**Kick-off: fixed-wing perching drone**

A university robotics group wants a small propeller-driven airplane that flies to a wall, lands on it, hangs there with the motor off and flies away again. They will use it to study landing control, so they need machines in the air this season and expect to crash them. We will build five a year.

**What it must do**
- Be thrown by hand, approach a wall at up to 9 m/s, pitch up and touch down at 1.0 to 1.6 m/s without damage to the propeller.
- Hold on to stucco, brick and rough concrete. At touchdown, allow for 15 N along the wall with 8 N of pull-off, and for 4 N of push square to the wall, each for the whole aircraft.
- Leave the wall under its own thrust, with at least 1.3 times its weight at rest.
- Fly for 0.08 h (about 5 minutes) per charge at a mean of 60 W, from the 11.1 V lithium-polymer packs that the group already charges.
- Stop the motor on impact, on command and on loss of radio.

**Limits**
- Span up to 1,000 mm and length up to 1,050 mm, for the group's car.
- All-up mass up to 400 g.
- Dry weather only.
- Whatever wears on the wall must be changed at the test site without glue.

**What it must carry**
- The group's bare autopilot board, 42 x 70 mm, on 5 V, with gyros that dislike vibration.
- Their rangefinder: 35 x 30 mm, three M2 ears, 10 to 20 V. Its 3° beam must see the wall ahead.

**Cost**
This is a middle-priced product. The instruments cost what they cost; the airframe must be cheap enough to break.

**Shop**
We have printers, a small mill and lathe, laser, router, composites and electronics benches, with outside suppliers for moulding, sheet metal, machining and hobby parts.

---

## What the wall asks for

The landing load of 15 N along the wall with 8 N of pull-off adds up to √(15² + 8²) = 17 N, or 8.5 N a foot with two feet. It points 28° off the wall. The push square to the wall is 2 N a foot.

I design for 360 g, so that leads and glue are covered. That is 3.5 N of weight. The energy at touchdown is ½ × 0.36 × 1.6² = 0.46 J at the top speed and 0.24 J at 1.15 m/s.

At 9 m/s the air's pressure is ½ × 1.2 × 81 = 49 Pa. That sets the loads on wing and control surfaces.

## Choices that shape the airplane

| Question | Taken | Alternative, and why it loses |
|---|---|---|
| Airframe | Flat 9 mm foam sheets in a cross: 0.39 m² × 9 mm × 30 kg/m³ = 105 g | Hollow printed shell with two 0.4 mm skins: 0.39 × 0.0008 × 1,240 = 0.39 kg, the whole mass limit |
| Grip | Small steel hooks | Suction: it leaks on stucco and draws power while the airplane hangs |
| Hooks | Five independent toes a foot | One rigid row: one hook may catch alone and take all 8.5 N |
| Legs | Bending rod on a damped hip | Rigid legs: 0.24 J stopped in 5 mm is 48 N, against 4 N allowed |
| Propeller | 8 x 4 inch | 10 inch: its tip would reach 131 mm below the wing's top and land before the belly |

The span is 864 mm. A 4 x 3 mm carbon tube, 750 mm long, stiffens the wing. Lift at 9 m/s is at most about 49 Pa × 0.164 m² × 1.1 = 8.8 N. Half of that, 200 mm out, gives 880 N mm; over the tube's 4.3 mm³ that is 205 MPa, which carbon bears easily.

## Keeping the blade off the wall

The unloaded hooks stand 192 mm below the wing's top and the blade's tip 106 mm, so the legs have 86 mm in hand. If they give way while the tail is on the wall, the belly, 95 mm deep, lands first. A line from the tail across the belly passes 6 mm outside the blade.

Each leg is a 2 mm carbon rod with 187 mm free between thigh and foot. With the full 2 N at the hooks, 198 mm out, it sees 396 N mm / 0.785 mm³ = 504 MPa at the thigh's mouth, about a third of what pultruded carbon bears.

A rod alone would throw the airplane back. So the rod is glued into a 3 mm tube in a plywood socket, which swings on a hip pin, 8° toward the wing and 6° away. A 30 mm cube of slow-recovery foam, 55.5 mm ahead of the pin, is the hip's spring and damper. At the stop it is squeezed by 55.5 × sin 8° = 7.7 mm, a quarter of its height.

A rubber band holds the propeller on a conical seat, so that a struck blade can tip off.

## Ten hooks that share the load

With even sharing, each hook carries 1.7 N. Its point stands 5.3 mm out of the toe, so the 0.7 mm wire sees 1.7 × 5.3 / 0.0337 = 270 MPa. If one hook takes the whole foot's 8.5 N it sees 1,340 MPa, still below the strength of hard spring wire.

Each toe slides 11 mm along the leg against a rubber strand, and lifts 8°, so that its hook can search for its own grip. Toes are 0.8 mm thick at a pitch of 1.22 mm, with thin films between them. Three pins, held by silicone rings, pull out to free the toes.

## Thrust within the motor's current

A 1,500 rpm/V outrunner drives the propeller directly. I estimate 5.4 N at 12 A, 1.5 times the weight. A 6-inch pitch would set the blade at 18° instead of 12° at three quarters of the radius. It would ask for more torque at the same speed, and the 4-inch blade already draws about 12 A. Its pitch speed at 10,500 rpm is 0.102 × 175 = 18 m/s, twice the approach speed.

The mount is sized for 7.5 N, the most I expect on a full pack: 1.9 N on each of four screws.

## Moving the surfaces

Three 9 g servos give 0.16 N m each at stall. The need below assumes that the full 49 Pa acts on the deflected surface.

| Surface | Throw | Available | Needed at 9 m/s |
|---|---|---|---|
| Both ailerons, one servo | 40° down, 42.5° up | 0.12 N m | 2 × 0.076 = 0.15 N m |
| Elevator | ±45° | 0.17 N m | 0.046 N m |
| Rudder | ±45° | 0.17 N m | 0.05 N m |

Full aileron throw is therefore missed at 9 m/s, and that stays open: it takes a servo of at least 0.15 / 0.77 = 0.20 N m, or the group must say what smaller throw is enough. Tape hinges need no bearings. Carbon pushrods run through plywood guides to the tail.

## Materials and processes for five a year

No mould pays at this number, so nearly every made piece is a flat outline.

| Pieces | Material | Process and what it asks |
|---|---|---|
| Wing, decks, tailplane, profiles, surfaces | EPP foam, 30 kg/m³ | Laser-cut blank; router for bevels, slits and soft edges |
| Mount, horns, guides, arm, brace and strut pads, leg plates, edge strips, hip parts | Plywood | Laser; holes for base screws, braces, hip pins and thighs are drilled |
| Foot adapters | Spruce | Laser along the grain, drilled for the rod |
| Toes and links | Polycarbonate | Laser |
| Cheeks, films, sensor plate and stays | PET | Laser |
| Foot blocks | ABS | Laser, drilled |
| Tail shoe | ABS | Printed sole down, drilled |
| Strands | EPDM | Laser |
| Dampers and hip pads | Urethane foam, 60 kg/m³ | Sawn from a square bar |
| Autopilot pad | Urethane foam, 30 kg/m³ | Laser |
| Hooks | Spring steel | Bent, then two facets ground |
| Z-bends, end wires | Stainless spring steel | Bent or cut |
| Filter board | FR4 | Etched and soldered |

Spar, rods, tubes and pins are carbon or glass fibre, bought and cut. Motor, propeller, servos, speed controller, receiver, power module, step-up converter and connectors are bought whole.

## Sensors and wiring

The autopilot lies on an 8 mm soft foam pad. The rangefinder looks 7° upward over the propeller; the lower edge of its beam clears the blade by about 2 mm. Looking level, it would see the blades.

The pack gives 0.6 Ah × 45 = 27 A, against about 13 A drawn. A power module feeds the autopilot, and the speed controller's 5 V regulator feeds the servos. The rangefinder has its own 0.5 A fuse, a step-up converter to 15 V and a filter. Leads pass through three holes in the wing and an arch in the lower profile, and none crosses a moving joint. The battery plug is the main switch.

## Building and repairing it

1. Glue spar, decks and tailplane to the wing; add leg plates, hip forks and brace pads.
2. Tape on ailerons and elevator; fit the motor mount and the centred aileron servo.
3. Glue on both profiles, then fit rudder, tail shoe, braces and struts.
4. Fit the autopilot, tail servos, horns and pushrods.
5. Build the feet, then the legs, and pin them to their forks.
6. Fit motor, remaining electronics and battery, then the propeller. The battery plug goes in last, so that the motor can't start under someone's fingers; after a bench test it is pulled again before the propeller goes on.

The battery sits on hook-and-loop tape, so it can be moved for balance. The upper profile closes over the aileron servo's screw, so changing that servo means cutting foam. A foot is glued to its rod, and only its inner parts are spares.

The airplane also rests on the rudder's lower corner. Bare foam would wear there, and the rudder is taped on over contact cement, so a printed shoe slides over the corner from behind. Two carbon pins with silicone rings hold it, and pull out by hand. If the wall drags at the shoe with 2 N, half the push, they press the foam with 2 / (2 × 1.5 × 9) = 0.07 MPa, about half of what it bears; a single pin would leave nothing in hand. The shoe and its pins weigh 0.8 g, some 700 mm behind the balance point, which the battery makes good by moving 10 mm forward.

## Check against the brief

The changes named below are not yet in the model: it still has the short legs, the 0.16 N m aileron servo, the rangefinder's present mount and the 3.8 V limit for leaving the wall.

| Target | Verdict |
|---|---|
| Five a year | Met: no moulds or press tools |
| Span 1,000 mm | Met: 864 mm |
| Length 1,050 mm | Met with the present legs: about 937 mm, feet to tail shoe. Longer legs reach further forward, and must keep within the 113 mm that are left |
| Mass 400 g | Met: 320 g specified; my sum of pieces with leads is nearer 360 g, to be weighed |
| Approach at 9 m/s | To be tested, as is the throw by hand; full aileron throw is not available at that speed until servo or throw is settled |
| Touchdown at 1.0 to 1.6 m/s | Missed above about 1.15 m/s (estimate): the belly lands and a blade may be struck. Even at a steady 4 N the feet alone would need 0.46 J / 4 N = 115 mm and have 86 mm, and sprung legs, whose push builds up from nothing, need more. So the legs must be longer before release; their length and hip foam are to be worked out and tried at 1.6 m/s, at a cost in mass and rod stress |
| Landing loads | Met for strength in rods and hooks by the sums above; foam and glue to be tested. Missed for the push: at 2 N a foot the rod (21 N/m) gives 2 × cos² 32° / 0.021 = 68 mm and the hip 38 mm at its stop, more than the 86 mm in hand, so the belly lands. The new legs must bear the push clear of the wall |
| Grip on rough walls | To be tested |
| Thrust 1.3 times weight | To be tested; estimate 1.5 at 11.1 V. At 3.8 V a cell, the lowest at which it leaves the wall, the pack gives 10.0 V at full thrust and the ratio may fall to 1.5 × (10.0 / 11.1)² = 1.2, a miss. So the autopilot must leave at a higher voltage, still to be worked out. On a full pack the current could pass the motor's 12 A, so the autopilot is set to limit it there |
| 0.08 h at 60 W, 11.1 V | Met on paper: 4.8 Wh of the pack's 6.7 Wh |
| Motor stops | To be tested, before the propeller is fitted |
| Dry weather | Met: nothing is sealed, and nothing need be |
| Wear parts changed without glue | Met for feet and tail: toe, hook and strand come out as one spare, and the tail shoe comes off by hand. Missed when the belly lands, above about 1.15 m/s: its bare foam is glued in, and longer legs must keep it off the wall |
| Autopilot and rangefinder | Met for fit. The beam's 2 mm over the blade is too little: 1° of tilt takes 178 × tan 1° = 3 mm, so the sensor must stand higher or lean further. Met on paper for the rangefinder's supply: straight from a low pack it would sag to 3 × (3.8 - 13 × 0.035) = 10.0 V at full thrust, and below its 10 V limit once fuse and filter take their share, so a step-up converter feeds the filter with 15 V. To be tested: vibration, and the converter's noise |
| Cost | Not costed; the airframe's material and hours must be priced before release |

design.py (build123d, millimetres) builds the pieces and their assembly, and ends with product, the parts list, where each made piece names the folder of its shop programs. Part 1 of 3:

FILE: design.py
"""A flat-foam airplane that perches on walls. x: toward the left wing, y: toward the tail, z: up."""
import math

from build123d import *


# ---------------------------------------------------------------- foam airframe
deck_z = 192                    # top of the wing over the floor; heights below count from it
foam = 9
foam_stock = "EPP sheet, 30 kg/m3"   # the airplane flies and balances in no heavier grade
damper_stock = "slow-recovery urethane foam, 60 kg/m3, 4 kPa at 25 percent"   # at rest; about 10 kPa at the speed of a landing
pad_stock = "soft urethane foam sheet, 30 kg/m3"
strand_stock = "peroxide-cured EPDM sheet, Shore 70 A"
edge_r = 2                      # soft free edges
hinge_gap, hinge_vee, vee_depth = 1, 60, 8.9   # V groove in the hidden face of each hinge
tape_w, tape_t, tape_leg = 19, 0.05, 8
end_gap = 1.5                   # beside a control surface
half_span, nose_half, deck_half, waist_half = 432, 62, 65, 38
nose_y, nose_joint, tail_joint = -204, -105, 420   # butt joints of the horizontal sheet
root_lead, tip_lead = -98, -69
root_hinge, tip_hinge = 46, 0
root_trail, tip_trail = 149, 84
tail_half, stab_half = 188, 127
tail_root_lead, tail_tip_lead = 435, 448
elevator_y, rudder_y = 488, 535
elevator_notch = (522, 24, -28)   # back, top and bottom of the opening for the elevator's joiner
notch_relief = 5                # under the tailplane it begins so far ahead of the hinge, where the joiner's bevel swings at full down
fin_top, fin_front = 108, (488, 118)
keel_z = -61
belly = (30, -95)               # with the tail on the wall it lands 6 before the blade's tip
tab_l, tab_play = 20, 0.2       # tabs of the profiles in the horizontal sheet
upper_tabs, lower_tabs = (28, 200, 350), (-168, 100, 275, 460)
spar_y, spar_d, spar_l, spar_depth = -26, 4, 750, 5
stiffener_y, stiffener_l, stiffener_h, stiffener_t = 500, 220, 3, 1
lead_holes = [(11, -65.5, 12), (12, -49, 8), (-12, -58, 9)]   # x, y, diameter: leads go through the wing
arch_y, arch_w, arch_h = -60, 30, 16   # leads cross the lower profile
strip_x, strip_l, strip_t = 69, 137, 1.5
tail_brace = ((0, 427, -62), (118, 456, -9))   # foot in the lower profile, head under the horizontal sheet
wing_strut = ((0, -42, -79), (148, -83, -9))   # its head goes through the leg plate
brace_d, brace_sunk, brace_hole = 1.5, 6, 1.55
brace_stagger = {tail_brace: 1.2, wing_strut: 4.5}   # left and right pass each other in the profile
brace_pad_l, brace_pad_w, brace_pad_heel, strut_pad_t = 16, 12, 6, 3   # plywood spreads their pull over the foam
shoe_l, shoe_h, shoe_t, shoe_cheek = 22, 10, 1.2, 0.8   # wears on the wall in place of the rudder's lower corner
shoe_w = foam + 0.2 + 2 * shoe_cheek

# ---------------------------------------------------------------- propeller drive
thrust_z = -foam / 2
mount_y, mount_t = -187, 3
mount_half, mount_high, mount_tip, mount_waist = 38, 26, 3.5, 12.5
bay_half = 15.5                 # room for the motor in the foam cross
base_circle, base_t, base_d, base_h = 25, 2, 19, 9
base_pilot = 1.4                # for 2 mm tapping screws
tube_d, shaft_d, bell_d = 9, 3, 28
bearing_z, stator_z, stator_h, stator_d = (2, 19), 15.5, 6, 22
stator_teeth, magnets = 12, 14
bell_z, cap_z, saver_z, prop_z = 15, 23, 29.5, 35.5
saver_d, spigot_d = 8, 5.5
spigot_land, spigot_h, spigot_tip = 0.5, 3, 3.6   # a short land centres the hub; the cone lets it tip off when a blade is struck
prop_angle = 32
thrust = 7.5                    # N, the most that the propeller pulls: at rest, on a full pack
landing_pull, landing_push = 17, 4   # N on both feet: 15 of shear with 8 of pull-off, which is along the legs, and square to the wall
# The blades have a pitch of 4 inches; a coarser one overloads the motor and its controller
blade_rows = [(3, 6.5, 20, 5, 0), (7, 7, 25, 4.4, 0), (13, 9.5, 36, 3, 1), (22, 14.5, 34, 2.2, 2.8), (35, 19, 25, 1.9, 4.5), (50, 21.5, 18, 1.7, 5.2), (65, 21.5, 14, 1.5, 5),
              (80, 19, 11, 1.2, 4), (91, 15, 10, 1, 2.8), (98, 9.5, 9, 0.8, 1.6), (101.5, 3, 9, 0.5, 0.8)]   # radius, chord, pitch angle, thickness, lead of the chord's middle

# ---------------------------------------------------------------- servos and linkages
ply = 1.5
servo_l, servo_w, servo_h, dome_h = 22.8, 11.6, 20.5, 24   # 9 g micro servo
lug_z, lug_t, lug_l, lug_holes = 14.5, 2, 32, 28
spline_d, spline_top, arm_top, spline_bore = 4.8, 26.5, 27.5, 6.5
case_seams, seam_w = (4.5, 13.5), 0.3   # between bottom cap, body and gear cover
servo_sunk = 3.5                # the tail servos stand in windows of the wing
disc_d, arm_pin_x = 14, 5       # two pins key the plywood arm to the servo's disc
aileron_servo_y, tail_servo_y = -137, -8
tail_servo_x = foam / 2 + servo_w / 2
aileron_arm_r, aileron_arm_sweep, tail_arm_r = 17.5, 17, 13
spare_hole_r = 13               # for a smaller throw
servo_window = (-152, -129, -114.5, 17, 7)   # front, step and back; height in front and behind
stopper_d, stopper_h, stopper_eye = 4.6, 5.5, 2.5
stud_l, nut_h, stopper_play = 4, 1.6, 0.2   # its nut is set off the arm with thread locker, so that it swivels
horn_h, horn_hole, horn_sunk = 14, 1.1, 5
horn_l, elevator_horn_l = 54, 32
horn_tab = (11, 6)              # from the hinge, and from the horn's tail
aileron_horn_x, rudder_horn_z = 83, 38   # the left pushrod's sleeve passes outboard of the autopilot's sockets
wire_d, rod_d = 0.8, 1.5
z_half, z_radius, z_shank, z_tail, z_skew = 2, 1.6, 36, 4, 12   # spring wire wants 1.5 d inside a bend
end_wire_l, end_wire_past = 48, 11
sleeve_l, sleeve_from, rod_from = 32, 11, 13
rudder_guides, elevator_guides = (122, 254, 386), (104, 236, 368)
guide_l, guide_w, guide_eye = 23, 4, 2

# ---------------------------------------------------------------- legs and feet
leg_root, leg_angle, leg_splay = (137, 14.5, -18.5), 32, 2.5
leg_d, foot_s = 2, 263          # along the leg from the hip pin, which stands at its root
thigh_d, thigh_from, thigh_to = 3, 5, 76   # a stiff tube takes the rod's moment to the damper and the hip
rod_in_thigh, rod_in_foot, glue_play = 30, 14, 0.05
hip_up, hip_down = 8, 6         # degrees that the hip swings against the foam, to the socket's stops on the leg plate
rod_up, rod_down = 9, 5         # and that the bare rod bends: at 8 and 9 the belly is on the wall
socket_t, socket_l, socket_half = 6, 25, 4.5
socket_nose, socket_heel = (12, 17), (-8, -12)   # its two seats on the leg plate, ahead of the pin and behind it
fork_t, fork_play, fork_half, fork_r = 3, 0.5, 11, 5   # two plates carry the hip pin
fork_tab, fork_sunk = 7, 4      # their tabs pass the leg plate and key into the wing
hip_pin_l = 17
leg_plate_w, leg_plate_front, leg_plate_back = 30, 103, 13
damper_side, damper_to = 30, 79
damper_play = 0.2               # glued all along the thigh
damper_pad_at = 55.5            # ahead of the hip pin: a cube of the same bar between damper and leg plate
adapter_l, adapter_h, adapter_w, adapter_r = 21, 10, 6, 2.5
toes, toe_t, link_t, film_t, cheek_t = 5, 0.8, 1, 0.1, 0.5   # the links keep the films off the toes, which have 0.3 of side play
pin_d, pin_hole, toe_pin_l, pivot_pin_l, pivot_pin_out = 1.5, 1.6, 11, 14, 2
pivot_pin, stop_pin, anchor_pin, block_pin = (24.5, -2.5), (49, 3), (45, 14.5), (49.5, 17.5)
guide_pin = (36, 4)
keeper_d, keeper_l, keeper_grip = 2.4, 1.5, 0.1   # rings of silicone tube hold the pins that pull out
sight_holes = [(46.3, 3.5), (52, 3)]
link_side, run_play = 3.4, 0.2
toe_back, toe_heel, toe_nose, toe_top = 21.7, 43.5, 58, 9.5
toe_tail = 1.6                  # its lower edge at the back, which passes over the strand's eye when the toe is lifted
toe_travel, toe_lift = 11, 8    # each toe stretches along the leg, and swings away from the wall about the guide pin
strand_w, strand_eye, strand_head, head_l, head_w = 1.4, 3.4, 47, 2.5, 3.2   # from an eye on the pivot pin to a T in the toe's heel
strand_preload = 2              # the strand is cut so much shorter than it sits: 0.42 N, and 0.15 N after 5% of set and 0.3 of scatter
eye_short = 0.4                 # as cut, its eye lies so far short of the pin, and its head the rest short of the seat
hook_d, hook_s, hook_r, hook_turn, hook_point = 0.7, 53.6, 3.2, 35, 2.4   # the point meets the wall at 27 deg
hook_top, hook_shank, crank_l, crank_r = 2.6, 6.8, 2.4, 1.4   # the crank keys the hook against pulling out and twisting
point_slant, point_bevel = 20, 30

# ---------------------------------------------------------------- electronics
pilot_at, pilot_w, pilot_l, pcb_t = (41, -38), 42, 70, 1.6
pad_t, pad_w, pad_l, pad_y, pad_sunk = 8, 36, 58, 38, 2   # the autopilot's pad lies in a seat, which squares it to the airframe
reliefs = [(0, 3, 45, 18), (0, -9, 16, 22)]   # x, y, width, length: the seat goes on under the header and the plugs, so that they hang free
pin_pitch, header_columns, header_z = 2.54, 16, 4
plug_columns = {"throttle": 6, "elevator": 7, "rudder": 8, "aileron": 9}
sockets = {6: [(-14.5, 66.5), (15, 66), (15, 58.5), (15.5, 45), (15.5, 38), (15.5, 31), (4, 22), (-12, 32)],
           4: [(3, 47), (2.5, 29), (-13.5, 46), (-12.5, 39)], 3: [(-15, 59), (-6, 21.5)]}   # DF13, by ways
ranger_y, ranger_z, ranger_tilt, plate_t = -49, 87, 7, 1   # tilted up, so that its 3 deg beam passes over the propeller
ranger_ways = 15                # Hirose DF13, in the middle of its lower edge
plug_notch = (-60, -51.3, 65)   # front, back and floor of the room in which that plug is drawn
ranger_ears, ear_t = [(-21, 0), (21, 0), (0, 19.5)], 4
emitters, emitter_d, lens_d = [(-12, 0), (12, 0), (0, 12)], 8.2, 11
filter_at, filter_w, filter_l, filter_t = (15, -56), 10, 25, 1
capacitor_at, capacitor_d, capacitor_h = (0, 7), 6.3, 7
battery_at, battery_size = (-128, -56), (58, 30, 18)
esc_at, esc_size = (-134, -27), (26, 20, 7)
receiver_at, receiver_size = (-24, -36), (25, 20, 7)
module_at, module_size = (-40, -54), (24, 16, 9)
xt30_size, xt30_plug_l, xt30_off = (11, 10, 5.2), 7, 3   # the main plug stands off the foam, with a finger's room all round
balance_plug_at, fuse_at, feed_plug_at = (-118, -80), (-19, -56), (-22, -26)
converter_at, converter_size = (-3.5, -58), (13, 8, 4)   # holds the rangefinder's supply at 15 V when the pack sags
fuse_size, feed_size, feed_plug_l = (11, 5, 3), (7, 4.5, 3.6), 4
bullet_y, bullet_pitch, bullet_d, bullet_l = -164, 4, 3.4, 8

BOTTOM = (Align.CENTER, Align.CENTER, Align.MIN)
X, Y, Z = Vector(1, 0, 0), Vector(0, 1, 0), Vector(0, 0, 1)


def sin(degrees):
    return math.sin(math.radians(degrees))


def cos(degrees):
    return math.cos(math.radians(degrees))


def spot(x, y, z):
    """A point whose height counts from the top of the wing."""
    return Vector(x, y, deck_z + z)


def between(u, u0, v0, u1, v1):
    return v0 + (v1 - v0) * (u - u0) / (u1 - u0)


def mirrored(corners):
    return [(-c[0], *c[1:]) for c in reversed(corners)]


# ---------------------------------------------------------------- outlines: corners are (x, y) or (x, y, radius)
half_gap = hinge_gap / 2
rear_joint = root_hinge - half_gap
stab_lead = between(stab_half, waist_half, tail_root_lead, tail_half, tail_tip_lead)


def deck_side(y):
    return between(y, rear_joint, deck_half, tail_root_lead, waist_half)


def aileron_hinge(x):
    return between(x, deck_half, root_hinge, half_span, tip_hinge)


nose_edge = [(bay_half, nose_y), (nose_half, nose_y, 28), (nose_half, nose_joint)]
nose_bay = [(mount_half + 0.5, mount_y + mount_t), (mount_half + 0.5, mount_y), (bay_half, mount_y)]
nose_outline = nose_bay + nose_edge + mirrored(nose_bay + nose_edge)

wing_edge = [(nose_half, nose_joint), (nose_half, root_lead, 3), (half_span, tip_lead, 20), (half_span, tip_hinge - half_gap)]
wing_outline = wing_edge + [(deck_half, rear_joint), (-deck_half, rear_joint)] + mirrored(wing_edge)
aileron_vee = [(deck_half + end_gap / 2, aileron_hinge(deck_half + end_gap / 2)), (half_span + 6, aileron_hinge(half_span + 6))]

aileron_edge = [(half_span, tip_hinge + half_gap), (half_span, tip_trail, 3), (deck_side(root_trail) + end_gap, root_trail)]
aileron_outline = aileron_edge + [(deck_half + end_gap, aileron_hinge(deck_half + end_gap) + half_gap)]

rear_edge = [(deck_half, rear_joint), (deck_side(tail_joint), tail_joint)]
rear_outline = rear_edge + mirrored(rear_edge)

stab_edge = [(deck_side(tail_joint), tail_joint), (waist_half, tail_root_lead, 4), (stab_half, stab_lead)]
stab_outline = stab_edge + [(stab_half, elevator_y - half_gap), (-stab_half, elevator_y - half_gap)] + mirrored(stab_edge)
elevator_vee = [(-stab_half - end_gap / 2, elevator_y), (stab_half + end_gap / 2, elevator_y)]

elevator_side = [(stab_half + end_gap, stab_lead), (tail_half, tail_tip_lead, 10), (tail_half, 563, 4), (70, 580, 4), (8, 512, 6)]
elevator_edge = elevator_side + mirrored(elevator_side)
elevator_outline = elevator_edge + [(-stab_half - end_gap, elevator_y + half_gap), (stab_half + end_gap, elevator_y + half_gap)]

# The profiles and the rudder are drawn in (y, height), with their left face up.
post_y, notch_y, relief_y = rudder_y - half_gap, elevator_y - 1, elevator_y - notch_relief
window_front, window_step, window_back, window_high, window_low = servo_window


def tab(y, root, tip):
    return [(y - tab_l / 2, root), (y - tab_l / 2, tip), (y + tab_l / 2, tip), (y + tab_l / 2, root)]


def motor_bay(way):
    """From the nose round the motor and the mount's arm, above (1) or below (-1) the thrust line."""
    return [(y, thrust_z + way * h) for y, h in ((mount_y, bay_half), (mount_y, mount_high + 0.5), (mount_y + mount_t, mount_high + 0.5), (mount_y + mount_t, foam / 2))]


canopy_foot, canopy_brow = (-62, 65), (8, 99)
upper_edge = [fin_front, (457, 53, 16), (70, 105, 180), (*canopy_brow, 110), (*canopy_foot, 60), (nose_y, 41, 6), (nose_y, thrust_z + bay_half)]
upper_outline = (upper_edge + motor_bay(1)
                 + [(window_front, 0), (window_front, window_high), (window_step, window_high), (window_step, window_low), (window_back, window_low), (window_back, 0)]
                 + [c for y in upper_tabs for c in tab(y, 0, -foam)]
                 + [(notch_y, 0), (notch_y, elevator_notch[1], 3), (*elevator_notch[:2], 3), (elevator_notch[0], thrust_z), (post_y, thrust_z), (post_y, fin_top)])

servo_pit = (aileron_servo_y - servo_w / 2 - 1, aileron_servo_y - servo_w / 2 + servo_l + 1)
lower_edge = [(nose_y, thrust_z - bay_half), (nose_y, -61, 8), (-180, -86, 35), (-105, -94, 300), (*belly, 300), (post_y, keel_z)]
lower_outline = (lower_edge + [(post_y, thrust_z), (elevator_notch[0], thrust_z), (elevator_notch[0], elevator_notch[2], 3), (relief_y, elevator_notch[2], 3), (relief_y, -foam)]
                 + [c for y in lower_tabs[:0:-1] for c in tab(y, -foam, 0)[::-1]]
                 + [(arch_y + arch_w / 2, -foam), (arch_y + arch_w / 2, -foam - arch_h, 6), (arch_y - arch_w / 2, -foam - arch_h, 6), (arch_y - arch_w / 2, -foam)]
                 + [(servo_pit[1], -foam), (servo_pit[1], -lug_z - 1), (servo_pit[0], -lug_z - 1), (servo_pit[0], -foam)]
                 + tab(lower_tabs[0], -foam, 0)[::-1] + motor_bay(-1)[::-1])

rudder_edge = [(rudder_y + half_gap, keel_z), (673, -49, 5), (597, 159, 3), (503, 159, 24), (fin_front[0] + 0.5, fin_front[1] + end_gap)]
rudder_outline = rudder_edge + [(rudder_y + half_gap, fin_top + end_gap)]
rudder_vee = [(rudder_y, keel_z - 6), (rudder_y, fin_top + end_gap / 2)]

rudder_heel = Vector(rudder_edge[1][:2])
heel_ways = [(Vector(c[:2]) - rudder_heel).normalized() for c in (rudder_edge[0], rudder_edge[2])]
shoe_skin = shoe_t / heel_ways[0].cross(heel_ways[1]).length


def on_heel(ahead, up, *radius):
    """A corner measured from the rudder's lower corner, along its two edges."""
    p = rudder_heel + heel_ways[0] * ahead + heel_ways[1] * up
    return (p.X, p.Y, *radius)


shoe_outline = [on_heel(shoe_l - shoe_skin, -shoe_skin), on_heel(-shoe_skin, -shoe_skin, rudder_edge[1][2] + shoe_t),
                on_heel(-shoe_skin, shoe_h - shoe_skin), on_heel(shoe_l - shoe_skin, shoe_h - shoe_skin, 3)]
shoe_pins = [on_heel(ahead, 4.5) for ahead in (7.5, 15)]

# ---------------------------------------------------------------- places
deck_place = Pos(0, 0, deck_z - foam)
profile_place = Plane(spot(-foam / 2, 0, 0), x_dir=Y, z_dir=X).location
motor_place = Plane(spot(0, mount_y, thrust_z), x_dir=X, z_dir=-Y).location
rotor_place = motor_place * Rot(0, 0, prop_angle)
ranger_way = Vector(0, -cos(ranger_tilt), sin(ranger_tilt))
ranger_place = Plane(spot(0, ranger_y, ranger_z), x_dir=X, z_dir=ranger_way).location
pilot_place = Pos(spot(*pilot_at, 0))
filter_place = Plane(spot(*filter_at, 0.5), x_dir=X, z_dir=-Y).location
aileron_servo_place = Plane(spot(0, aileron_servo_y, -lug_z), x_dir=Y, z_dir=Z).location
rudder_servo_place = Plane(spot(tail_servo_x, tail_servo_y, -servo_sunk), x_dir=Y, z_dir=Z).location
elevator_servo_place = Plane(spot(-tail_servo_x, tail_servo_y, -servo_sunk), x_dir=Y, z_dir=Z).location
servo_places = [aileron_servo_place, rudder_servo_place, elevator_servo_place]
shoe_pin_places = [profile_place * Pos(*at, foam / 2) for at in shoe_pins]
SIDES = (1, -1)                 # left, right


def right_side(y, z, off=0):
    """On the right face of the profiles: X runs aft, Z points away from the foam."""
    return Plane(spot(-foam / 2 - off, y, z), x_dir=Y, z_dir=-X).location


def left_side(y, z):
    return Plane(spot(foam / 2, y, z), x_dir=Y, z_dir=X).location


xt30_y = module_at[0] - module_size[0] / 2 - xt30_size[0]
xt30_place = right_side(xt30_y, module_at[1], xt30_off) * Rot(0, 0, 180)
feed_place = right_side(*feed_plug_at) * Rot(0, 0, -90)
bullet_places = [right_side(bullet_y, esc_at[1] + k * bullet_pitch, bullet_d / 2) * Rot(0, 90, 0) for k in (-1, 0, 1)]


class Linkage:
    """A pushrod from a stopper that stands on a servo arm to the Z-bend in a horn that stands on a hinge."""

    def __init__(self, stopper, hinge, axis, out):
        self.stopper, self.hinge, self.axis, self.out = stopper, hinge, axis, out
        self.aft = (Y - axis * Y.dot(axis)).normalized()
        self.eye, self.hole = stopper + Z * stopper_eye, hinge + out * horn_h
        self.corner = self.hole - axis * z_half
        self.way, self.length = (self.corner - self.eye).normalized(), (self.corner - self.eye).length
        self.over = (Z - self.way * self.way.Z).normalized()
        self.rod_l = round(self.length - 2 * rod_from)

    def along(self, s, rise=0):
        return Plane(self.eye + self.way * s + self.over * rise, x_dir=self.over, z_dir=self.way).location

    def rod_at(self, y):
        start = self.along(0, rod_rise).position
        return start + self.way * ((y - start.Y) / self.way.Y)

    def horn_place(self):
        return Plane(self.hinge, x_dir=self.aft, z_dir=self.aft.cross(self.out)).location * Pos(0, 0, -ply / 2)

    def stopper_place(self):
        return Plane(self.stopper, x_dir=(self.way.X, self.way.Y, 0), z_dir=Z).location

    def z_bend_place(self):
        across = (self.axis - self.way * self.axis.dot(self.way)).normalized()
        return Plane(self.corner, x_dir=across, z_dir=across.cross(self.way)).location

    def sleeve_places(self):
        return [self.along(s, rod_d / 2) for s in (sleeve_from, self.length - sleeve_from - sleeve_l)]


rod_rise = (wire_d + rod_d) / 2
arm_eye = (aileron_arm_r * cos(aileron_arm_sweep), -aileron_arm_r * sin(aileron_arm_sweep))
aileron_axes = [Vector(side * (half_span - deck_half), tip_hinge - root_hinge, 0).normalized() for side in SIDES]
left_link, right_link = [Linkage(spot(side * arm_eye[0], aileron_servo_y + arm_eye[1], arm_top - lug_z + ply), spot(side * aileron_horn_x, aileron_hinge(aileron_horn_x), 0), axis, Z)
                         for side, axis in zip(SIDES, aileron_axes)]
rudder_link = Linkage(spot(tail_servo_x + tail_arm_r, tail_servo_y, arm_top - servo_sunk), spot(foam / 2, rudder_y, rudder_horn_z), Z, X)
elevator_link = Linkage(spot(-tail_servo_x - tail_arm_r, tail_servo_y, arm_top - servo_sunk), spot(z_half - tail_servo_x - tail_arm_r, elevator_y, 0), X, Z)
links = [left_link, right_link, rudder_link, elevator_link]
left_eyes = [rudder_link.rod_at(y) for y in rudder_guides]
right_eyes = [elevator_link.rod_at(y) for y in elevator_guides]


def guide_place(eye):
    return Plane(eye, x_dir=(math.copysign(1, eye.X), 0, 0), z_dir=Y).location * Pos(0, 0, -ply / 2)


def guide_depth(eye):
    return guide_l + foam / 2 - abs(eye.X)


def socket_place(side):
    """X runs forward under the wing, Y up from the leg's root."""
    forward = Vector(side * sin(leg_splay), -cos(leg_splay), 0)
    return Plane(spot(side * leg_root[0], *leg_root[1:]), x_dir=forward, z_dir=forward.cross(Z)).location


def leg_place(side):
    """X runs along the leg, Y away from the wall that it perches on."""
    return socket_place(side) * Rot(0, 0, -leg_angle)


def damper_pad_place(side):
    return socket_place(side) * Plane((damper_pad_at, plate_under, 0), x_dir=X, z_dir=-Y).location


def foot_place(side):
    return leg_place(side) * Pos(foot_s, 0, 0)


def keeper_places(place, width):
    """On a pin along Z, against both outer faces of what it passes."""
    return [place * Pos(0, 0, z) for z in (-width / 2 - keeper_l, width / 2)]


def brace_line(ends, side):
    foot, head = [spot(side * x, y, z) for x, y, z in ends]
    foot += Y * side * brace_stagger[ends]
    return foot, head, (head - foot).normalized()


def brace_place(ends, side):
    foot, head, way = brace_line(ends, side)
    return Plane(head + way * (brace_sunk - 0.5), z_dir=-way).location


def brace_pad_place(ends, side, at_foot):
    """Where a brace leaves the foam: Z points away from the face, X the way that the rod leans."""
    foot, head, way = brace_line(ends, side)
    mouth, way, face = (foot + way * foam / 2 / abs(way.X), way, X * side) if at_foot else (head, -way, -Z)
    return Plane(mouth, x_dir=way - face * way.dot(face), z_dir=face).location


def leg_plate_place(side):
    return socket_place(side) * Plane((0, plate_under, 0), x_dir=Z, z_dir=Y).location


def strip_place(side):
    way = Vector(side * (half_span - nose_half), tip_lead - root_lead, 0).normalized()
    start = spot(side * strip_x, between(strip_x, nose_half, root_lead, half_span, tip_lead), thrust_z)
    return Plane(start + way * strip_l / 2, x_dir=way * side, z_dir=(way * side).cross(Z)).location


brace_l, strut_l = [round(math.dist(*ends) + foam / 2 + brace_sunk - 1) for ends in (tail_brace, wing_strut)]
toe_pitch, foot_w = (adapter_w + film_t) / toes, adapter_w + 2 * cheek_t
toe_levels = [(k - (toes - 1) / 2) * toe_pitch for k in range(toes)]
toe_places = [foot_place(side) * Pos(0, 0, z - toe_t / 2) for side in SIDES for z in toe_levels]
wing_under = -foam - leg_root[2]   # over the leg's root
plate_under = wing_under - ply
fork_w = socket_t + fork_play + 2 * fork_t
fork_levels = [way * (fork_w - fork_t) / 2 for way in SIDES]
leg_rod_l = rod_in_thigh + foot_s - thigh_to + rod_in_foot
damper_from = (damper_side - plate_under) / sin(leg_angle)   # where the thigh enters the damper's level face


# ---------------------------------------------------------------- sketches and cutters that several pieces share
def outline(corners):
    with BuildSketch() as sketch:
        Polygon(*[c[:2] for c in corners], align=None)
        for x, y, radius in (c for c in corners if len(c) == 3):
            fillet(sketch.vertices().sort_by_distance((x, y, 0))[0], radius)
    return sketch.sketch


def free_edges(plate, corners, runs):
    """The upper and lower edges of a plate along the given runs of its outline."""
    sides = {(a, b): Edge.make_line(a[:2], b[:2]) for a, b in zip(corners, corners[1:] + corners[:1])}
    free = [side for run in runs for side in zip(run, run[1:])]
    level = [e for e in plate.edges() if abs((e % 0.5).Z) < 0.5]
    return [e for e in level if min(sides, key=lambda side: sides[side].distance_to(((e @ 0.5).X, (e @ 0.5).Y, 0))) in free]


def slot(a, b, width):
    a, b = Vector(a), Vector(b)
    with BuildSketch() as sketch:
        SlotCenterPoint((a + b) / 2, b, width)
    return sketch.sketch


def hinge_groove(a, b):
    with BuildPart() as groove:
        extrude(slot(a, b, 2 * vee_depth * math.tan(math.radians(hinge_vee / 2))), vee_depth - 0.4, dir=Z, taper=hinge_vee / 2)
    return groove.part


def slit(a, b, width, depth, top):
    """A round-ended slit in the upper or the lower face of a panel."""
    with BuildPart() as cutter:
        with BuildSketch(Plane.XY.offset(foam - depth if top else 0)):
            add(slot(a, b, width))
        extrude(amount=depth)
    return cutter.part


def tab_slots(front, back):
    with BuildSketch() as sketch:
        with Locations([(0, y) for y in upper_tabs + lower_tabs if front < y < back]):
            Rectangle(foam + tab_play, tab_l + tab_play)
    return sketch.sketch


def horn_slit(link, place, length):
    """Ends, width, depth and face of the slit for a horn's tab, in the panel's coordinates."""
    ends = [(place.inverse() * Pos(link.hinge + link.aft * s)).position for s in (horn_tab[0], length - horn_tab[1])]
    return *[(p.X, p.Y) for p in ends], ply, horn_sunk, True


def guide_slit(eye):
    return (eye.Y, eye.Z - deck_z - guide_w / 2), (eye.Y, eye.Z - deck_z + guide_w / 2), ply, guide_depth(eye), eye.X > 0


def brace_bore(ends, side, at_foot):
    """Mouth, direction and depth of a brace's hole, in the panel's coordinates."""
    foot, head, way = brace_line(ends, side)
    through, place = foam / abs(way.X), profile_place if at_foot else deck_place
    start, way, depth = (foot + way * through / 2, -way, through + 1) if at_foot else (head - way * 3, way, brace_sunk + 3)
    a, b = [(place.inverse() * Pos(p)).position for p in (start, start + way)]
    return a, b - a, depth


def bore(mouth, way, depth, d):
    with BuildPart() as cutter:
        with Locations(Plane(mouth - way * 3, z_dir=way)):
            Cylinder(d / 2, depth + 3, align=BOTTOM)
        with Locations(Plane(mouth + way * depth, z_dir=way)):
            Cone(d / 2, 0, 0.3 * d, align=BOTTOM)   # the drill's point
    return cutter.part


spar_slit = ((-spar_l / 2, spar_y), (spar_l / 2, spar_y), spar_d, spar_depth, False)
fork_slits = [(*[(p.X, p.Y) for p in [(socket_place(side) * Pos(s, 0, z)).position for s in (-fork_tab, fork_tab)]], fork_t, fork_sunk, False) for side in SIDES for z in fork_levels]
seat_r = 3
pilot_seat = [(pilot_at[0] + x, pilot_at[1] + y, width, length) for x, y, width, length in [(0, pad_y, pad_w + tab_play, pad_l + tab_play), *reliefs]]
stiffener_slit = ((-stiffener_l / 2, stiffener_y), (stiffener_l / 2, stiffener_y), stiffener_t, stiffener_h, False)


# ---------------------------------------------------------------- foam panels
def servo_seat(x, y):
    with BuildSketch() as sketch:
        with Locations((x, y - servo_w / 2 + servo_l / 2)):
            Rectangle(servo_w + tab_play, servo_l + tab_play)
    return sketch.sketch


def nose_windows():
    with BuildSketch() as sketch:
        add(tab_slots(nose_y, nose_joint))
        add(servo_seat(0, aileron_servo_y))
    return sketch.sketch


def make_nose_deck():
    with BuildPart() as deck:
        extrude(outline(nose_outline), foam, dir=Z)
        fillet(free_edges(deck.part, nose_outline, [nose_edge, mirrored(nose_edge)]), edge_r)
        extrude(nose_windows(), foam, dir=Z, mode=Mode.SUBTRACT)
    return deck.part


def wing_windows():
    with BuildSketch() as sketch:
        add(tab_slots(nose_joint, rear_joint))
        add([servo_seat(side * tail_servo_x, tail_servo_y) for side in SIDES])
        for x, y, d in lead_holes:
            with Locations((x, y)):
                Circle(d / 2)
    return sketch.sketch


def make_wing():
    with BuildPart() as wing:
        extrude(outline(wing_outline), foam, dir=Z)
        fillet(free_edges(wing.part, wing_outline, [wing_edge, mirrored(wing_edge)]), edge_r)
        extrude(wing_windows(), foam, dir=Z, mode=Mode.SUBTRACT)
        add([hinge_groove(*aileron_vee), hinge_groove(*mirrored(aileron_vee))], mode=Mode.SUBTRACT)
        add([slit(*cut) for cut in (spar_slit, *fork_slits)], mode=Mode.SUBTRACT)
        with BuildSketch(Plane.XY.offset(foam)):
            for x, y, width, length in pilot_seat:
                with Locations((x, y)):
                    RectangleRounded(width, length, seat_r)
        extrude(amount=-pad_sunk, mode=Mode.SUBTRACT)
        add([bore(*brace_bore(wing_strut, side, False), brace_hole) for side in SIDES], mode=Mode.SUBTRACT)
    return wing.part


def make_left_aileron():
    with BuildPart() as aileron:
        extrude(outline(aileron_outline), foam, dir=Z)
        fillet(free_edges(aileron.part, aileron_outline, [aileron_edge]), edge_r)
        add(hinge_groove(*aileron_vee), mode=Mode.SUBTRACT)
        add(slit(*horn_slit(left_link, deck_place, horn_l)), mode=Mode.SUBTRACT)
    return aileron.part


def make_right_aileron():
    with BuildPart() as aileron:
        add(make_left_aileron())
        mirror(about=Plane.YZ, mode=Mode.REPLACE)
    return aileron.part


def make_rear_deck():
    with BuildPart() as deck:
        extrude(outline(rear_outline), foam, dir=Z)
        fillet(free_edges(deck.part, rear_outline, [rear_edge, mirrored(rear_edge)]), edge_r)
        extrude(tab_slots(rear_joint, tail_joint), foam, dir=Z, mode=Mode.SUBTRACT)
    return deck.part


def make_tailplane():
    with BuildPart() as tail:
        extrude(outline(stab_outline), foam, dir=Z)
        fillet(free_edges(tail.part, stab_outline, [stab_edge, mirrored(stab_edge)]), edge_r)
        extrude(tab_slots(tail_joint, elevator_y), foam, dir=Z, mode=Mode.SUBTRACT)
        add(hinge_groove(*elevator_vee), mode=Mode.SUBTRACT)
        add([bore(*brace_bore(tail_brace, side, False), brace_hole) for side in SIDES], mode=Mode.SUBTRACT)
    return tail.part


def make_elevator():
    with BuildPart() as elevator:
        extrude(outline(elevator_outline), foam, dir=Z)
        fillet(free_edges(elevator.part, elevator_outline, [elevator_edge]), edge_r)
        add(hinge_groove(*elevator_vee), mode=Mode.SUBTRACT)
        add([slit(*stiffener_slit), slit(*horn_slit(elevator_link, deck_place, elevator_horn_l))], mode=Mode.SUBTRACT)
    return elevator.part


def plug_room():
    front, back, floor = plug_notch
    return outline([(front, floor), (back, floor), (back, ranger_z), (front, ranger_z)])


def make_upper_profile():
    with BuildPart() as profile:
        extrude(outline(upper_outline), foam, dir=Z)
        fillet(free_edges(profile.part, upper_outline, [upper_edge]), edge_r)
        extrude(plug_room(), foam, dir=Z, mode=Mode.SUBTRACT)
        add(hinge_groove(*rudder_vee), mode=Mode.SUBTRACT)
        add([slit(*guide_slit(eye)) for eye in left_eyes + right_eyes], mode=Mode.SUBTRACT)
    return profile.part


def make_lower_profile():
    with BuildPart() as profile:
        extrude(outline(lower_outline), foam, dir=Z)
        fillet(free_edges(profile.part, lower_outline, [lower_edge]), edge_r)
        add(hinge_groove(*rudder_vee), mode=Mode.SUBTRACT)
        for side in SIDES:
            add([bore(*brace_bore(ends, side, True), brace_hole) for ends in (tail_brace, wing_strut)], mode=Mode.SUBTRACT)
    return profile.part


def make_rudder():
    with BuildPart() as rudder:
        extrude(outline(rudder_outline), foam, dir=Z)
        fillet(free_edges(rudder.part, rudder_outline, [rudder_edge]), edge_r)
        add(hinge_groove(*rudder_vee), mode=Mode.SUBTRACT)
        add(slit(*horn_slit(rudder_link, profile_place, horn_l)), mode=Mode.SUBTRACT)
        with Locations(*shoe_pins):
            Hole(pin_hole / 2)
    return rudder.part


def make_tail_shoe():
    """Slides over the rudder's lower corner from behind; two pins hold it, and pull out by hand."""
    with BuildPart() as shoe:
        with BuildSketch(Plane.XY.offset((foam - shoe_w) / 2)):
            add(outline(shoe_outline))
        extrude(amount=shoe_w)
        with BuildSketch(Plane.XY.offset(shoe_cheek + (foam - shoe_w) / 2)):
            add(outline(rudder_outline))
        extrude(amount=shoe_w - 2 * shoe_cheek, mode=Mode.SUBTRACT)
        with Locations(*shoe_pins):
            Hole(pin_hole / 2)
    return shoe.part


# ---------------------------------------------------------------- plywood fittings
base_holes = [(base_circle / 2 * cos(a), base_circle / 2 * sin(a)) for a in range(0, 360, 90)]


def make_motor_mount():
    with BuildPart() as mount:
        with BuildSketch():
            with BuildLine():
                Line((mount_half, 0), (mount_half, mount_tip))
                ThreePointArc((mount_half, mount_tip), (mount_waist + 2, mount_waist), (mount_tip, mount_high))
                Line((mount_tip, mount_high), (0, mount_high))
                mirror(about=Plane.YZ)
                mirror(about=Plane.XZ)
            make_face()
            Circle(4, mode=Mode.SUBTRACT)   # clears the shaft's end
        extrude(amount=mount_t)
        with Locations(base_holes):
            Hole(base_pilot / 2)
    return mount.part


def make_edge_strip():
    with BuildPart() as strip:
        with BuildSketch():
            RectangleRounded(strip_l, foam, 2)
        extrude(amount=strip_t)
    return strip.part


def make_control_horn(length=horn_l):
    front, back = horn_tab[0], length - horn_tab[1]
    corners = [(5, tape_t), (front, tape_t), (front, -horn_sunk), (back, -horn_sunk), (back, 0), (length, 0), (length, 1.5), (17, 4, 10), (0, horn_h + 3.5, 2), (-3.5, horn_h, 2)]
    with BuildPart() as horn:
        extrude(outline(corners), ply, dir=Z)
        with Locations((0, horn_h)):
            Hole(horn_hole / 2)
    return horn.part


def make_elevator_horn():
    return make_control_horn(elevator_horn_l)


def make_rod_guide():
    with BuildPart() as guide:
        with BuildSketch():
            Rectangle(guide_l, guide_w, align=(Align.MAX, Align.CENTER))
            Circle(2.6)
            Circle(guide_eye / 2, mode=Mode.SUBTRACT)
        extrude(amount=ply)
    return guide.part


def seat_bore(at, way, thickness):
    """Mouth, direction and depth of a brace's slanted seat, which rises through a sheet from a point of its underside."""
    through, run_out = thickness / way.Z, brace_hole / way.Z
    return at + way * (through + run_out), -way, through + 2 * run_out


def pad_bore(rise, thickness):
    return seat_bore(Vector(), Vector(math.sqrt(1 - rise ** 2), 0, rise), thickness)


def pad_sketch():
    with BuildSketch() as sketch:
        with Locations((brace_pad_l / 2 - brace_pad_heel, 0)):
            RectangleRounded(brace_pad_l, brace_pad_w, 4)
    return sketch.sketch


brace_pad_bore = pad_bore((Vector(tail_brace[1]) - Vector(tail_brace[0])).normalized().Z, ply)
strut_pad_bore = pad_bore((Vector(wing_strut[1]) - Vector(wing_strut[0])).normalized().X, strut_pad_t)


def make_brace_pad(thickness=ply, seat=brace_pad_bore):
    """Takes a tail brace's head under the tailplane."""
    with BuildPart() as pad:
        extrude(pad_sketch(), thickness, dir=Z)
        add(bore(*seat, brace_hole), mode=Mode.SUBTRACT)
    return pad.part


def make_strut_pad():
    """Takes a wing strut's foot on the lower profile."""
    return make_brace_pad(strut_pad_t, strut_pad_bore)


def make_aileron_arm():
    """Both ends are swept forward, square to their pushrods, so that the ailerons rise as far as they fall."""
    half_w, out = 5, Vector(arm_eye).normalized()
    tip = [out * (aileron_arm_r + 4) + Vector(-out.Y, out.X) * half_w * way for way in (-1, 1)]
    end, waist, spare = [(p.X, p.Y, 4) for p in tip], half_w / cos(aileron_arm_sweep), (out.X * spare_hole_r, out.Y * spare_hole_r)
    with BuildPart() as arm:
        extrude(outline([(0, -waist, 8), *end, (0, waist, 8), *mirrored(end)]), ply, dir=Z)
        with Locations(arm_eye, (0, 0), *mirrored([arm_eye])):
            Hole(1.1)
        with GridLocations(2 * arm_pin_x, 1, 2, 1):
            Hole(pin_hole / 2)
        with Locations(spare, *mirrored([spare])):
            Hole(pin_hole / 2)
    return arm.part


# ---------------------------------------------------------------- pushrod wires
def make_tail_z_bend(skew=0):
    """The shank comes along Y to the origin; the cross leg lies skew off X."""
    knee = Vector(cos(skew), sin(skew)) * 2 * z_half
    with BuildPart() as wire:
        with BuildLine() as path:
            FilletPolyline((0, -z_shank), (0, 0), knee, knee + Vector(-sin(skew), cos(skew)) * z_tail, radius=z_radius)
        with BuildSketch(Plane((0, -z_shank, 0), z_dir=Y)):
            Circle(wire_d / 2)
        sweep(path=path.wire())
    return wire.part


def make_aileron_z_bend():
    return make_tail_z_bend(z_skew)


def make_rod(d, length, bore_d=0, lead_in=0):
    with BuildPart() as rod:
        Cylinder(d / 2, length, align=BOTTOM)
        if lead_in:
            chamfer(rod.edges().filter_by(GeomType.CIRCLE), lead_in)
        if bore_d:
            Hole(bore_d / 2)
    return rod.part


def make_carbon_rod(d, length):
    return make_rod(d, length, lead_in=0.3)


def make_end_wire():
    return make_rod(wire_d, end_wire_l)


# ---------------------------------------------------------------- legs
def leg_plate_sketch():
    side = [(leg_plate_w / 2 - 3, -leg_plate_back, 4), (leg_plate_w / 2, damper_pad_at - damper_side / 2, 20), (leg_plate_w / 2, leg_plate_front, 4)]
    with BuildSketch() as sketch:
        add(outline(side + mirrored(side)))
        with Locations([(x, 0) for x in fork_levels]):
            Rectangle(fork_t + tab_play / 2, 2 * fork_tab + tab_play / 2, mode=Mode.SUBTRACT)
    return sketch.sketch


def leg_plate_bore(side):
    foot, head = [(leg_plate_place(side).inverse() * Pos(p)).position for p in brace_line(wing_strut, side)[:2]]
    way = (head - foot).normalized()
    return seat_bore(head - way * ply / way.Z, way, ply)


def make_leg_plate():
    """Ties hip fork, damper pad, spar and wing strut together, and stops the socket; it has a strut's seat for either side."""
    with BuildPart() as plate:
        extrude(leg_plate_sketch(), ply, dir=Z)
        add([bore(*leg_plate_bore(side), brace_hole) for side in SIDES], mode=Mode.SUBTRACT)
    return plate.part


def fork_outline():
    side = [(fork_r, -fork_r, fork_r - 1), (fork_half, plate_under), (fork_tab, plate_under), (fork_tab, wing_under + fork_sunk)]
    return side + mirrored(side)


def make_hip_fork():
    """One of the two plates that carry a leg's hip pin."""
    with BuildPart() as fork:
        extrude(outline(fork_outline()), fork_t, dir=Z)
        Hole(pin_hole / 2)
    return fork.part


leg_way = Vector(cos(leg_angle), -sin(leg_angle))
socket_bore = (Z * socket_t / 2 + leg_way * socket_l, -leg_way, socket_l - thigh_from, thigh_d + glue_play)


def turned(x, y, degrees):
    return x * cos(degrees) - y * sin(degrees), x * sin(degrees) + y * cos(degrees)


def socket_outline():
    """About the hip pin. Nose and heel lie flat on the leg plate at the ends of the swing."""
    nose, heel = [turned(x, plate_under, -hip_up) for x in socket_nose], [turned(x, plate_under, hip_down) for x in socket_heel]
    face = [turned(socket_l, way * socket_half, -leg_angle) for way in (-1, 1)]
    return [*face, *nose[::-1], (0, socket_half + 0.5, 10), *heel, (heel[1][0], 2, 3), (*turned(-1, -socket_half, -leg_angle), 10)]


def make_leg_socket():
    """Swings on the hip pin, so that the foam and not the wing takes the leg's moment."""
    with BuildPart() as socket:
        extrude(outline(socket_outline()), socket_t, dir=Z)
        Hole(pin_hole / 2)
        add(bore(*socket_bore), mode=Mode.SUBTRACT)
    return socket.part


def make_thigh():
    with BuildPart() as thigh:
        Cylinder(thigh_d / 2, thigh_to - thigh_from, align=BOTTOM)
        Hole((leg_d + glue_play) / 2)
        chamfer(thigh.edges().filter_by(GeomType.CIRCLE).group_by(SortBy.RADIUS)[-1], 0.3)
    return thigh.part


def make_damper():
    """Along Z, on edge; its rear is sawn level, as a seat for the pad."""
    with BuildPart() as damper:
        with BuildSketch():
            Rectangle(damper_side, damper_side, rotation=45)
            Circle((leg_d + damper_play) / 2, mode=Mode.SUBTRACT)
        extrude(amount=damper_to)
        add(bore(Vector(), Z, thigh_to, thigh_d + damper_play), mode=Mode.SUBTRACT)
        split(bisect_by=Plane((0, 0, damper_from), z_dir=(0, -cos(leg_angle), sin(leg_angle))))
    return damper.part


def make_damper_pad():
    """The hip's only spring, glued above and below: squeezed by a quarter at the stop, and stretched on the rebound."""
    with BuildPart() as pad:
        Box(damper_side, damper_side, damper_side, align=BOTTOM)
    return pad.part


# ---------------------------------------------------------------- feet: X along the leg, Y away from the wall
def make_foot_adapter():
    with BuildPart() as adapter:
        extrude(outline([(0, -adapter_h / 2, adapter_r), (adapter_l, -adapter_h / 2), (adapter_l, adapter_h / 2), (0, adapter_h / 2, adapter_r)]), adapter_w, dir=Z)
        add(bore(Z * adapter_w / 2, X, rod_in_foot, leg_d + glue_play), mode=Mode.SUBTRACT)
    return adapter.part


cheek_head = [(23, -5.6, 6), (55, -1.5, 2), (53.5, 21.5, 2), (42, 22.5, 3), (34, 7, 14)]


def lift_stop(x, play=0):
    """A point of the line that the toes' backs reach when they are lifted."""
    return x, guide_pin[1] + (toe_top - guide_pin[1]) / cos(toe_lift) + (x - guide_pin[0]) * math.tan(math.radians(toe_lift)) - play


def make_foot_cheek():
    with BuildPart() as cheek:
        extrude(outline([(2, -3.8, 2), *cheek_head, (adapter_l - 3, 3.8), (2, 3.8, 2)]), cheek_t, dir=Z)
        with Locations(pivot_pin, guide_pin, stop_pin, anchor_pin, block_pin):
            Hole(pin_hole / 2)
        with Locations(sight_holes):
            Hole(0.5)
    return cheek.part


block_front, block_back = 54.1, 38.5

def block_outline():
    return [(*lift_stop(block_back), 0.5), (*lift_stop(block_front), 0.5), *cheek_head[2:4], (36.2, 11.2, 0.5)]


def make_foot_block():
    """Spaces the cheeks at the front; its lower edge stops the toes' lift."""
    with BuildPart() as block:
        extrude(outline(block_outline()), adapter_w, dir=Z)
        with Locations(anchor_pin, block_pin):
            Hole(pin_hole / 2)
    return block.part


def make_toe_separator():
    back = adapter_l + 0.5
    with BuildPart() as film:
        extrude(outline([(back, -5.4), cheek_head[1], lift_stop(block_front, 0.3), lift_stop(block_back, 0.3), (back, 6)]), film_t, dir=Z)
        with Locations(pivot_pin, guide_pin, stop_pin):
            Hole(pin_hole / 2)
    return film.part


free_eye, free_head = (pivot_pin[0] + eye_short, pivot_pin[1]), strand_head + eye_short - strand_preload


def strand_sketch(head, play=0):
    line = pivot_pin[1]
    with BuildSketch() as sketch:
        with Locations(free_eye):
            Circle(strand_eye / 2)
            Rectangle(head - free_eye[0], strand_w + play, align=(Align.MIN, Align.CENTER))
        with Locations((head, line)):
            RectangleRounded(head_l + play, head_w + play, 0.4, align=(Align.MIN, Align.CENTER))
        roots = sketch.vertices().filter_by(lambda v: abs(abs(v.Y - line) - (strand_w + play) / 2) < 0.01).group_by(Axis.X)
        fillet(roots[0], 3)
        fillet(roots[-1], 0.3)
    return sketch.sketch


def toe_window():
    """Where the link and the stop pin can be while the toe stretches and lifts. The link ends the slide both ways, so that the toe rocks without rubbing on the stop pin."""
    rest, reach = Vector(stop_pin) + X * run_play, X * (toe_travel + 2 * run_play)
    lifted = Vector(guide_pin) + (rest - Vector(guide_pin)).rotate(Axis.Z, -toe_lift - 1)
    with BuildSketch() as sketch:
        Polygon(rest, rest - reach, lifted - reach, lifted, align=None)
        offset(amount=pin_d / 2)
        with Locations((guide_pin[0] - link_side / 2 - toe_travel, guide_pin[1])):
            Rectangle(toe_travel + link_side, link_side + run_play, align=(Align.MIN, Align.CENTER))
    return sketch.sketch


def make_toe():
    half, chin, sole, waist = hook_d / 2 + 0.05, -2.5, -5.3, -1.1
    hook_slot = [(hook_s - half, chin), (hook_s - half, hook_top - half, crank_r - half), (hook_s - crank_l - 0.05, hook_top - half), (hook_s - crank_l - 0.05, hook_top + half),
                 (hook_s + half, hook_top + half, crank_r + half), (hook_s + half, chin)]
    body = [(toe_back, toe_tail, 0.5), (guide_pin[0] + 1, waist), (toe_heel, waist), (toe_heel, sole, 0.5), (50.8, sole, 1.5), (52.2, chin), *hook_slot, (toe_nose, chin, 1.5), (toe_nose, toe_top, 2),
            (37, toe_top, 4), (33.5, 8.2, 3), (30.5, toe_top, 2), (toe_back, 6.7, 1)]
    with BuildPart() as toe:
        with BuildSketch():
            add(outline(body))
            add([toe_window(), strand_sketch(strand_head, 0.1)], mode=Mode.SUBTRACT)
        extrude(amount=toe_t)
    return toe.part


def make_toe_link():
    """A shoe that rocks on the guide pin; the toe slides on it."""
    with BuildPart() as link:
        with BuildSketch():
            with Locations(guide_pin):
                RectangleRounded(link_side, link_side, 0.3)
                Circle((pin_d + run_play) / 2, mode=Mode.SUBTRACT)
        extrude(amount=link_t)
    return link.part


def make_stretch_flexure():
    """As cut, 2 short of its fitted length. 0.21 N/mm; 11% of strain at rest and 70% at the stop. It holds a free hook to the wall with 0.18 N; a hook that has caught draws the foot in until its toe seats on the block."""
    with BuildPart() as flexure:
        extrude(strand_sketch(free_head), toe_t, dir=Z)
        with Locations(free_eye):
            Hole(pin_hole / 2)
    return flexure.part


hook_way = Vector(-sin(hook_turn), -cos(hook_turn))
hook_neck = Vector(hook_s - hook_r * (1 - cos(hook_turn)), hook_top - hook_shank - hook_r * sin(hook_turn))
hook_tip = hook_neck + hook_way * hook_point + hook_way.cross(Z) * hook_d / 2
point_edge = hook_way.rotate(Axis.Z, -point_slant)


def make_hook():
    with BuildPart() as hook:
        with BuildLine() as path:
            FilletPolyline((hook_s - crank_l, hook_top), (hook_s, hook_top), (hook_s, hook_top - hook_shank), radius=crank_r)
            JernArc((hook_s, hook_top - hook_shank), -Y, hook_r, -hook_turn)
            Line(hook_neck, hook_neck + hook_way * hook_point)
        with BuildSketch(Plane((hook_s - crank_l, hook_top, 0), z_dir=X)):
            Circle(hook_d / 2)
        sweep(path=path.wire())
        for side in SIDES:
            split(bisect_by=Plane(hook_tip, z_dir=Z * side * cos(point_bevel) - point_edge.cross(Z) * sin(point_bevel)), keep=Keep.BOTTOM)
    return hook.part


# ---------------------------------------------------------------- sensor mount, autopilot pad and filter board
def canopy_at(y):
    return between(y, *canopy_foot, *canopy_brow)


def plate_back(z):
    """The y of the sensor plate's rear face at this height."""
    return ranger_y + plate_t / cos(ranger_tilt) + (z - ranger_z) * math.tan(math.radians(ranger_tilt))


def make_sensor_plate():
    saddle, foot = (canopy_at(plate_back(canopy_at(ranger_y))) + 0.3 - ranger_z) / cos(ranger_tilt), -34
    side = [(foam / 2, saddle), (foam / 2, foot), (6, foot), (25, -5, 3), (25, 3, 3), (5, 24, 3)]
    with BuildPart() as plate:
        extrude(outline(side + mirrored(side)), plate_t, dir=Z)
        with Locations(ranger_ears):
            Hole(1.1)
    return plate.part


def make_sensor_stay():
    with BuildPart() as stay:
        extrude(outline([(plate_back(66), 66), (-16, 76, 0.8), (-16, 79, 0.8), (plate_back(88), 88)]), plate_t, dir=Z)
    return stay.part


def make_autopilot_pad():
    """Soft foam that keeps the motor's shaking from the gyros."""
    with BuildPart() as pad:
        with BuildSketch():
            RectangleRounded(pad_w, pad_l, seat_r)
        extrude(amount=pad_t)
    return pad.part


ribbon_pitch, wire_drill, lead_drill = 1.27, 0.65, 0.8
filter_holes = {"J1": [(-3.2 + k * ribbon_pitch, 1.6) for k in range(2)], "J3": [(3.2 - k * ribbon_pitch, 1.6) for k in range(3)],
                "J2": [((k - 2.5) * ribbon_pitch, filter_l - 1.6) for k in range(6)]}
capacitor_holes = [(capacitor_at[0] + x, capacitor_at[1]) for x in (-1.25, 1.25)]


def make_filter_board():
    with BuildPart() as board:
        with BuildSketch():
            RectangleRounded(filter_w, filter_l, 1, align=(Align.CENTER, Align.MIN))
        extrude(amount=filter_t)
        with Locations([p for holes in filter_holes.values() for p in holes]):
            Hole(wire_drill / 2)
        with Locations(capacitor_holes):
            Hole(lead_drill / 2)
    return board.part


# ---------------------------------------------------------------- bought: 2730 outrunner and propeller, Z forward from the mount
def make_motor_base():
    with BuildPart() as base:
        with BuildSketch():
            SlotCenterToCenter(base_circle, 5)
            SlotCenterToCenter(base_circle, 5, rotation=90)
        extrude(amount=base_t)
        Cylinder(base_d / 2, base_h, align=BOTTOM)
        Hole(tube_d / 2 + 0.02)
        with Locations(base_holes):
            Hole(1.1)
        with Locations(Plane((0, 0, 5.5), z_dir=(1, 1, 0))):
            Cylinder(1.5, base_d, align=BOTTOM, mode=Mode.SUBTRACT)
    return base.part


def make_motor_tube():
    with BuildPart() as tube:
        with Locations((0, 0, 1)):
            Cylinder(tube_d / 2, bearing_z[1] + 2, align=BOTTOM)
        with Locations((0, 0, base_h)):
            Cylinder(base_d / 2, 2.5, align=BOTTOM)
        Hole(2.9)
        with Locations((0, 0, bearing_z[0] - 1), (0, 0, bearing_z[1])):
            Cylinder(3.5, 4, align=BOTTOM, mode=Mode.SUBTRACT)
    return tube.part


def make_motor_stator():
    with BuildPart() as stator:
        with BuildSketch(Plane.XY.offset(stator_z)):
            Circle(stator_d / 2)
            Circle(stator_d / 2 - 0.9, mode=Mode.SUBTRACT)
            with PolarLocations(stator_d / 2, stator_teeth, 180 / stator_teeth):
                Rectangle(3, 1.2, mode=Mode.SUBTRACT)
            with PolarLocations(8, stator_teeth):
                Rectangle(5, 1.4)
            Circle(6)
            Circle(tube_d / 2, mode=Mode.SUBTRACT)
        extrude(amount=stator_h)
    return stator.part


def make_motor_coil():
    with BuildPart() as coil:
        with BuildSketch(Plane((6.3, 0, stator_z + stator_h / 2), x_dir=Y, z_dir=X)):
            RectangleRounded(3, stator_h + 4, 1.4)
            Rectangle(1.4, stator_h, mode=Mode.SUBTRACT)
        extrude(amount=3.5)
    return coil.part


def make_motor_bell():
    with BuildPart() as bell:
        with Locations((0, 0, bell_z)):
            Cylinder(bell_d / 2, cap_z - bell_z, align=BOTTOM)
        Hole(bell_d / 2 - 0.9)
    return bell.part


def make_motor_magnet():
    with BuildPart() as magnet:
        with BuildSketch(Plane.XY.offset(stator_z)):
            Circle(bell_d / 2 - 0.9)
            with Locations((stator_d / 2 + 0.3, 0)):
                Rectangle(3, 4, align=(Align.MIN, Align.CENTER), mode=Mode.INTERSECT)
        extrude(amount=stator_h)
    return magnet.part


def make_motor_cap():
    r, seat = bell_d / 2, bearing_z[1] + 3
    section = [(shaft_d / 2, seat), (2.1, seat), (2.1, seat + 1), (3.5, seat + 2), (3.5, 26.5), (r - 1.5, 25), (r - 1.5, cap_z), (r, cap_z), (r, 26), (r - 1.5, 26.8), (3.5, 28), (3.5, 29), (shaft_d / 2, 29)]
    with BuildPart() as cap:
        with BuildSketch(Plane.XZ):
            Polygon(*section, align=None)
        revolve(axis=Axis.Z)
        with BuildSketch(Plane.XY.offset(cap_z)):
            with PolarLocations(0, 8):
                add(outline([(4.6, -1, 0.6), (11.8, -4, 1.2), (11.8, 4, 1.2), (4.6, 1, 0.6)]))
        extrude(amount=6, mode=Mode.SUBTRACT)
    return cap.part


def make_motor_shaft():
    with BuildPart() as shaft:
        with Locations((0, 0, 0.5)):
            Cylinder(shaft_d / 2, prop_z + 2, align=BOTTOM)
        with BuildSketch(Plane.XY.offset(bearing_z[0] - 0.65)):
            Circle(shaft_d)
            Circle(1.15, mode=Mode.SUBTRACT)
        extrude(amount=0.65, mode=Mode.SUBTRACT)
    return shaft.part


def make_ring(outside, inside, height):
    return make_rod(outside, height, inside)


def make_circlip():
    with BuildPart() as clip:
        with BuildSketch():
            Circle(3)
            Circle(1.15, mode=Mode.SUBTRACT)
            Polygon((0, 0), (3, -2), (3, 2), align=None, mode=Mode.SUBTRACT)
        extrude(amount=0.6)
    return clip.part


saver_screw_z = (saver_z + prop_z) / 2
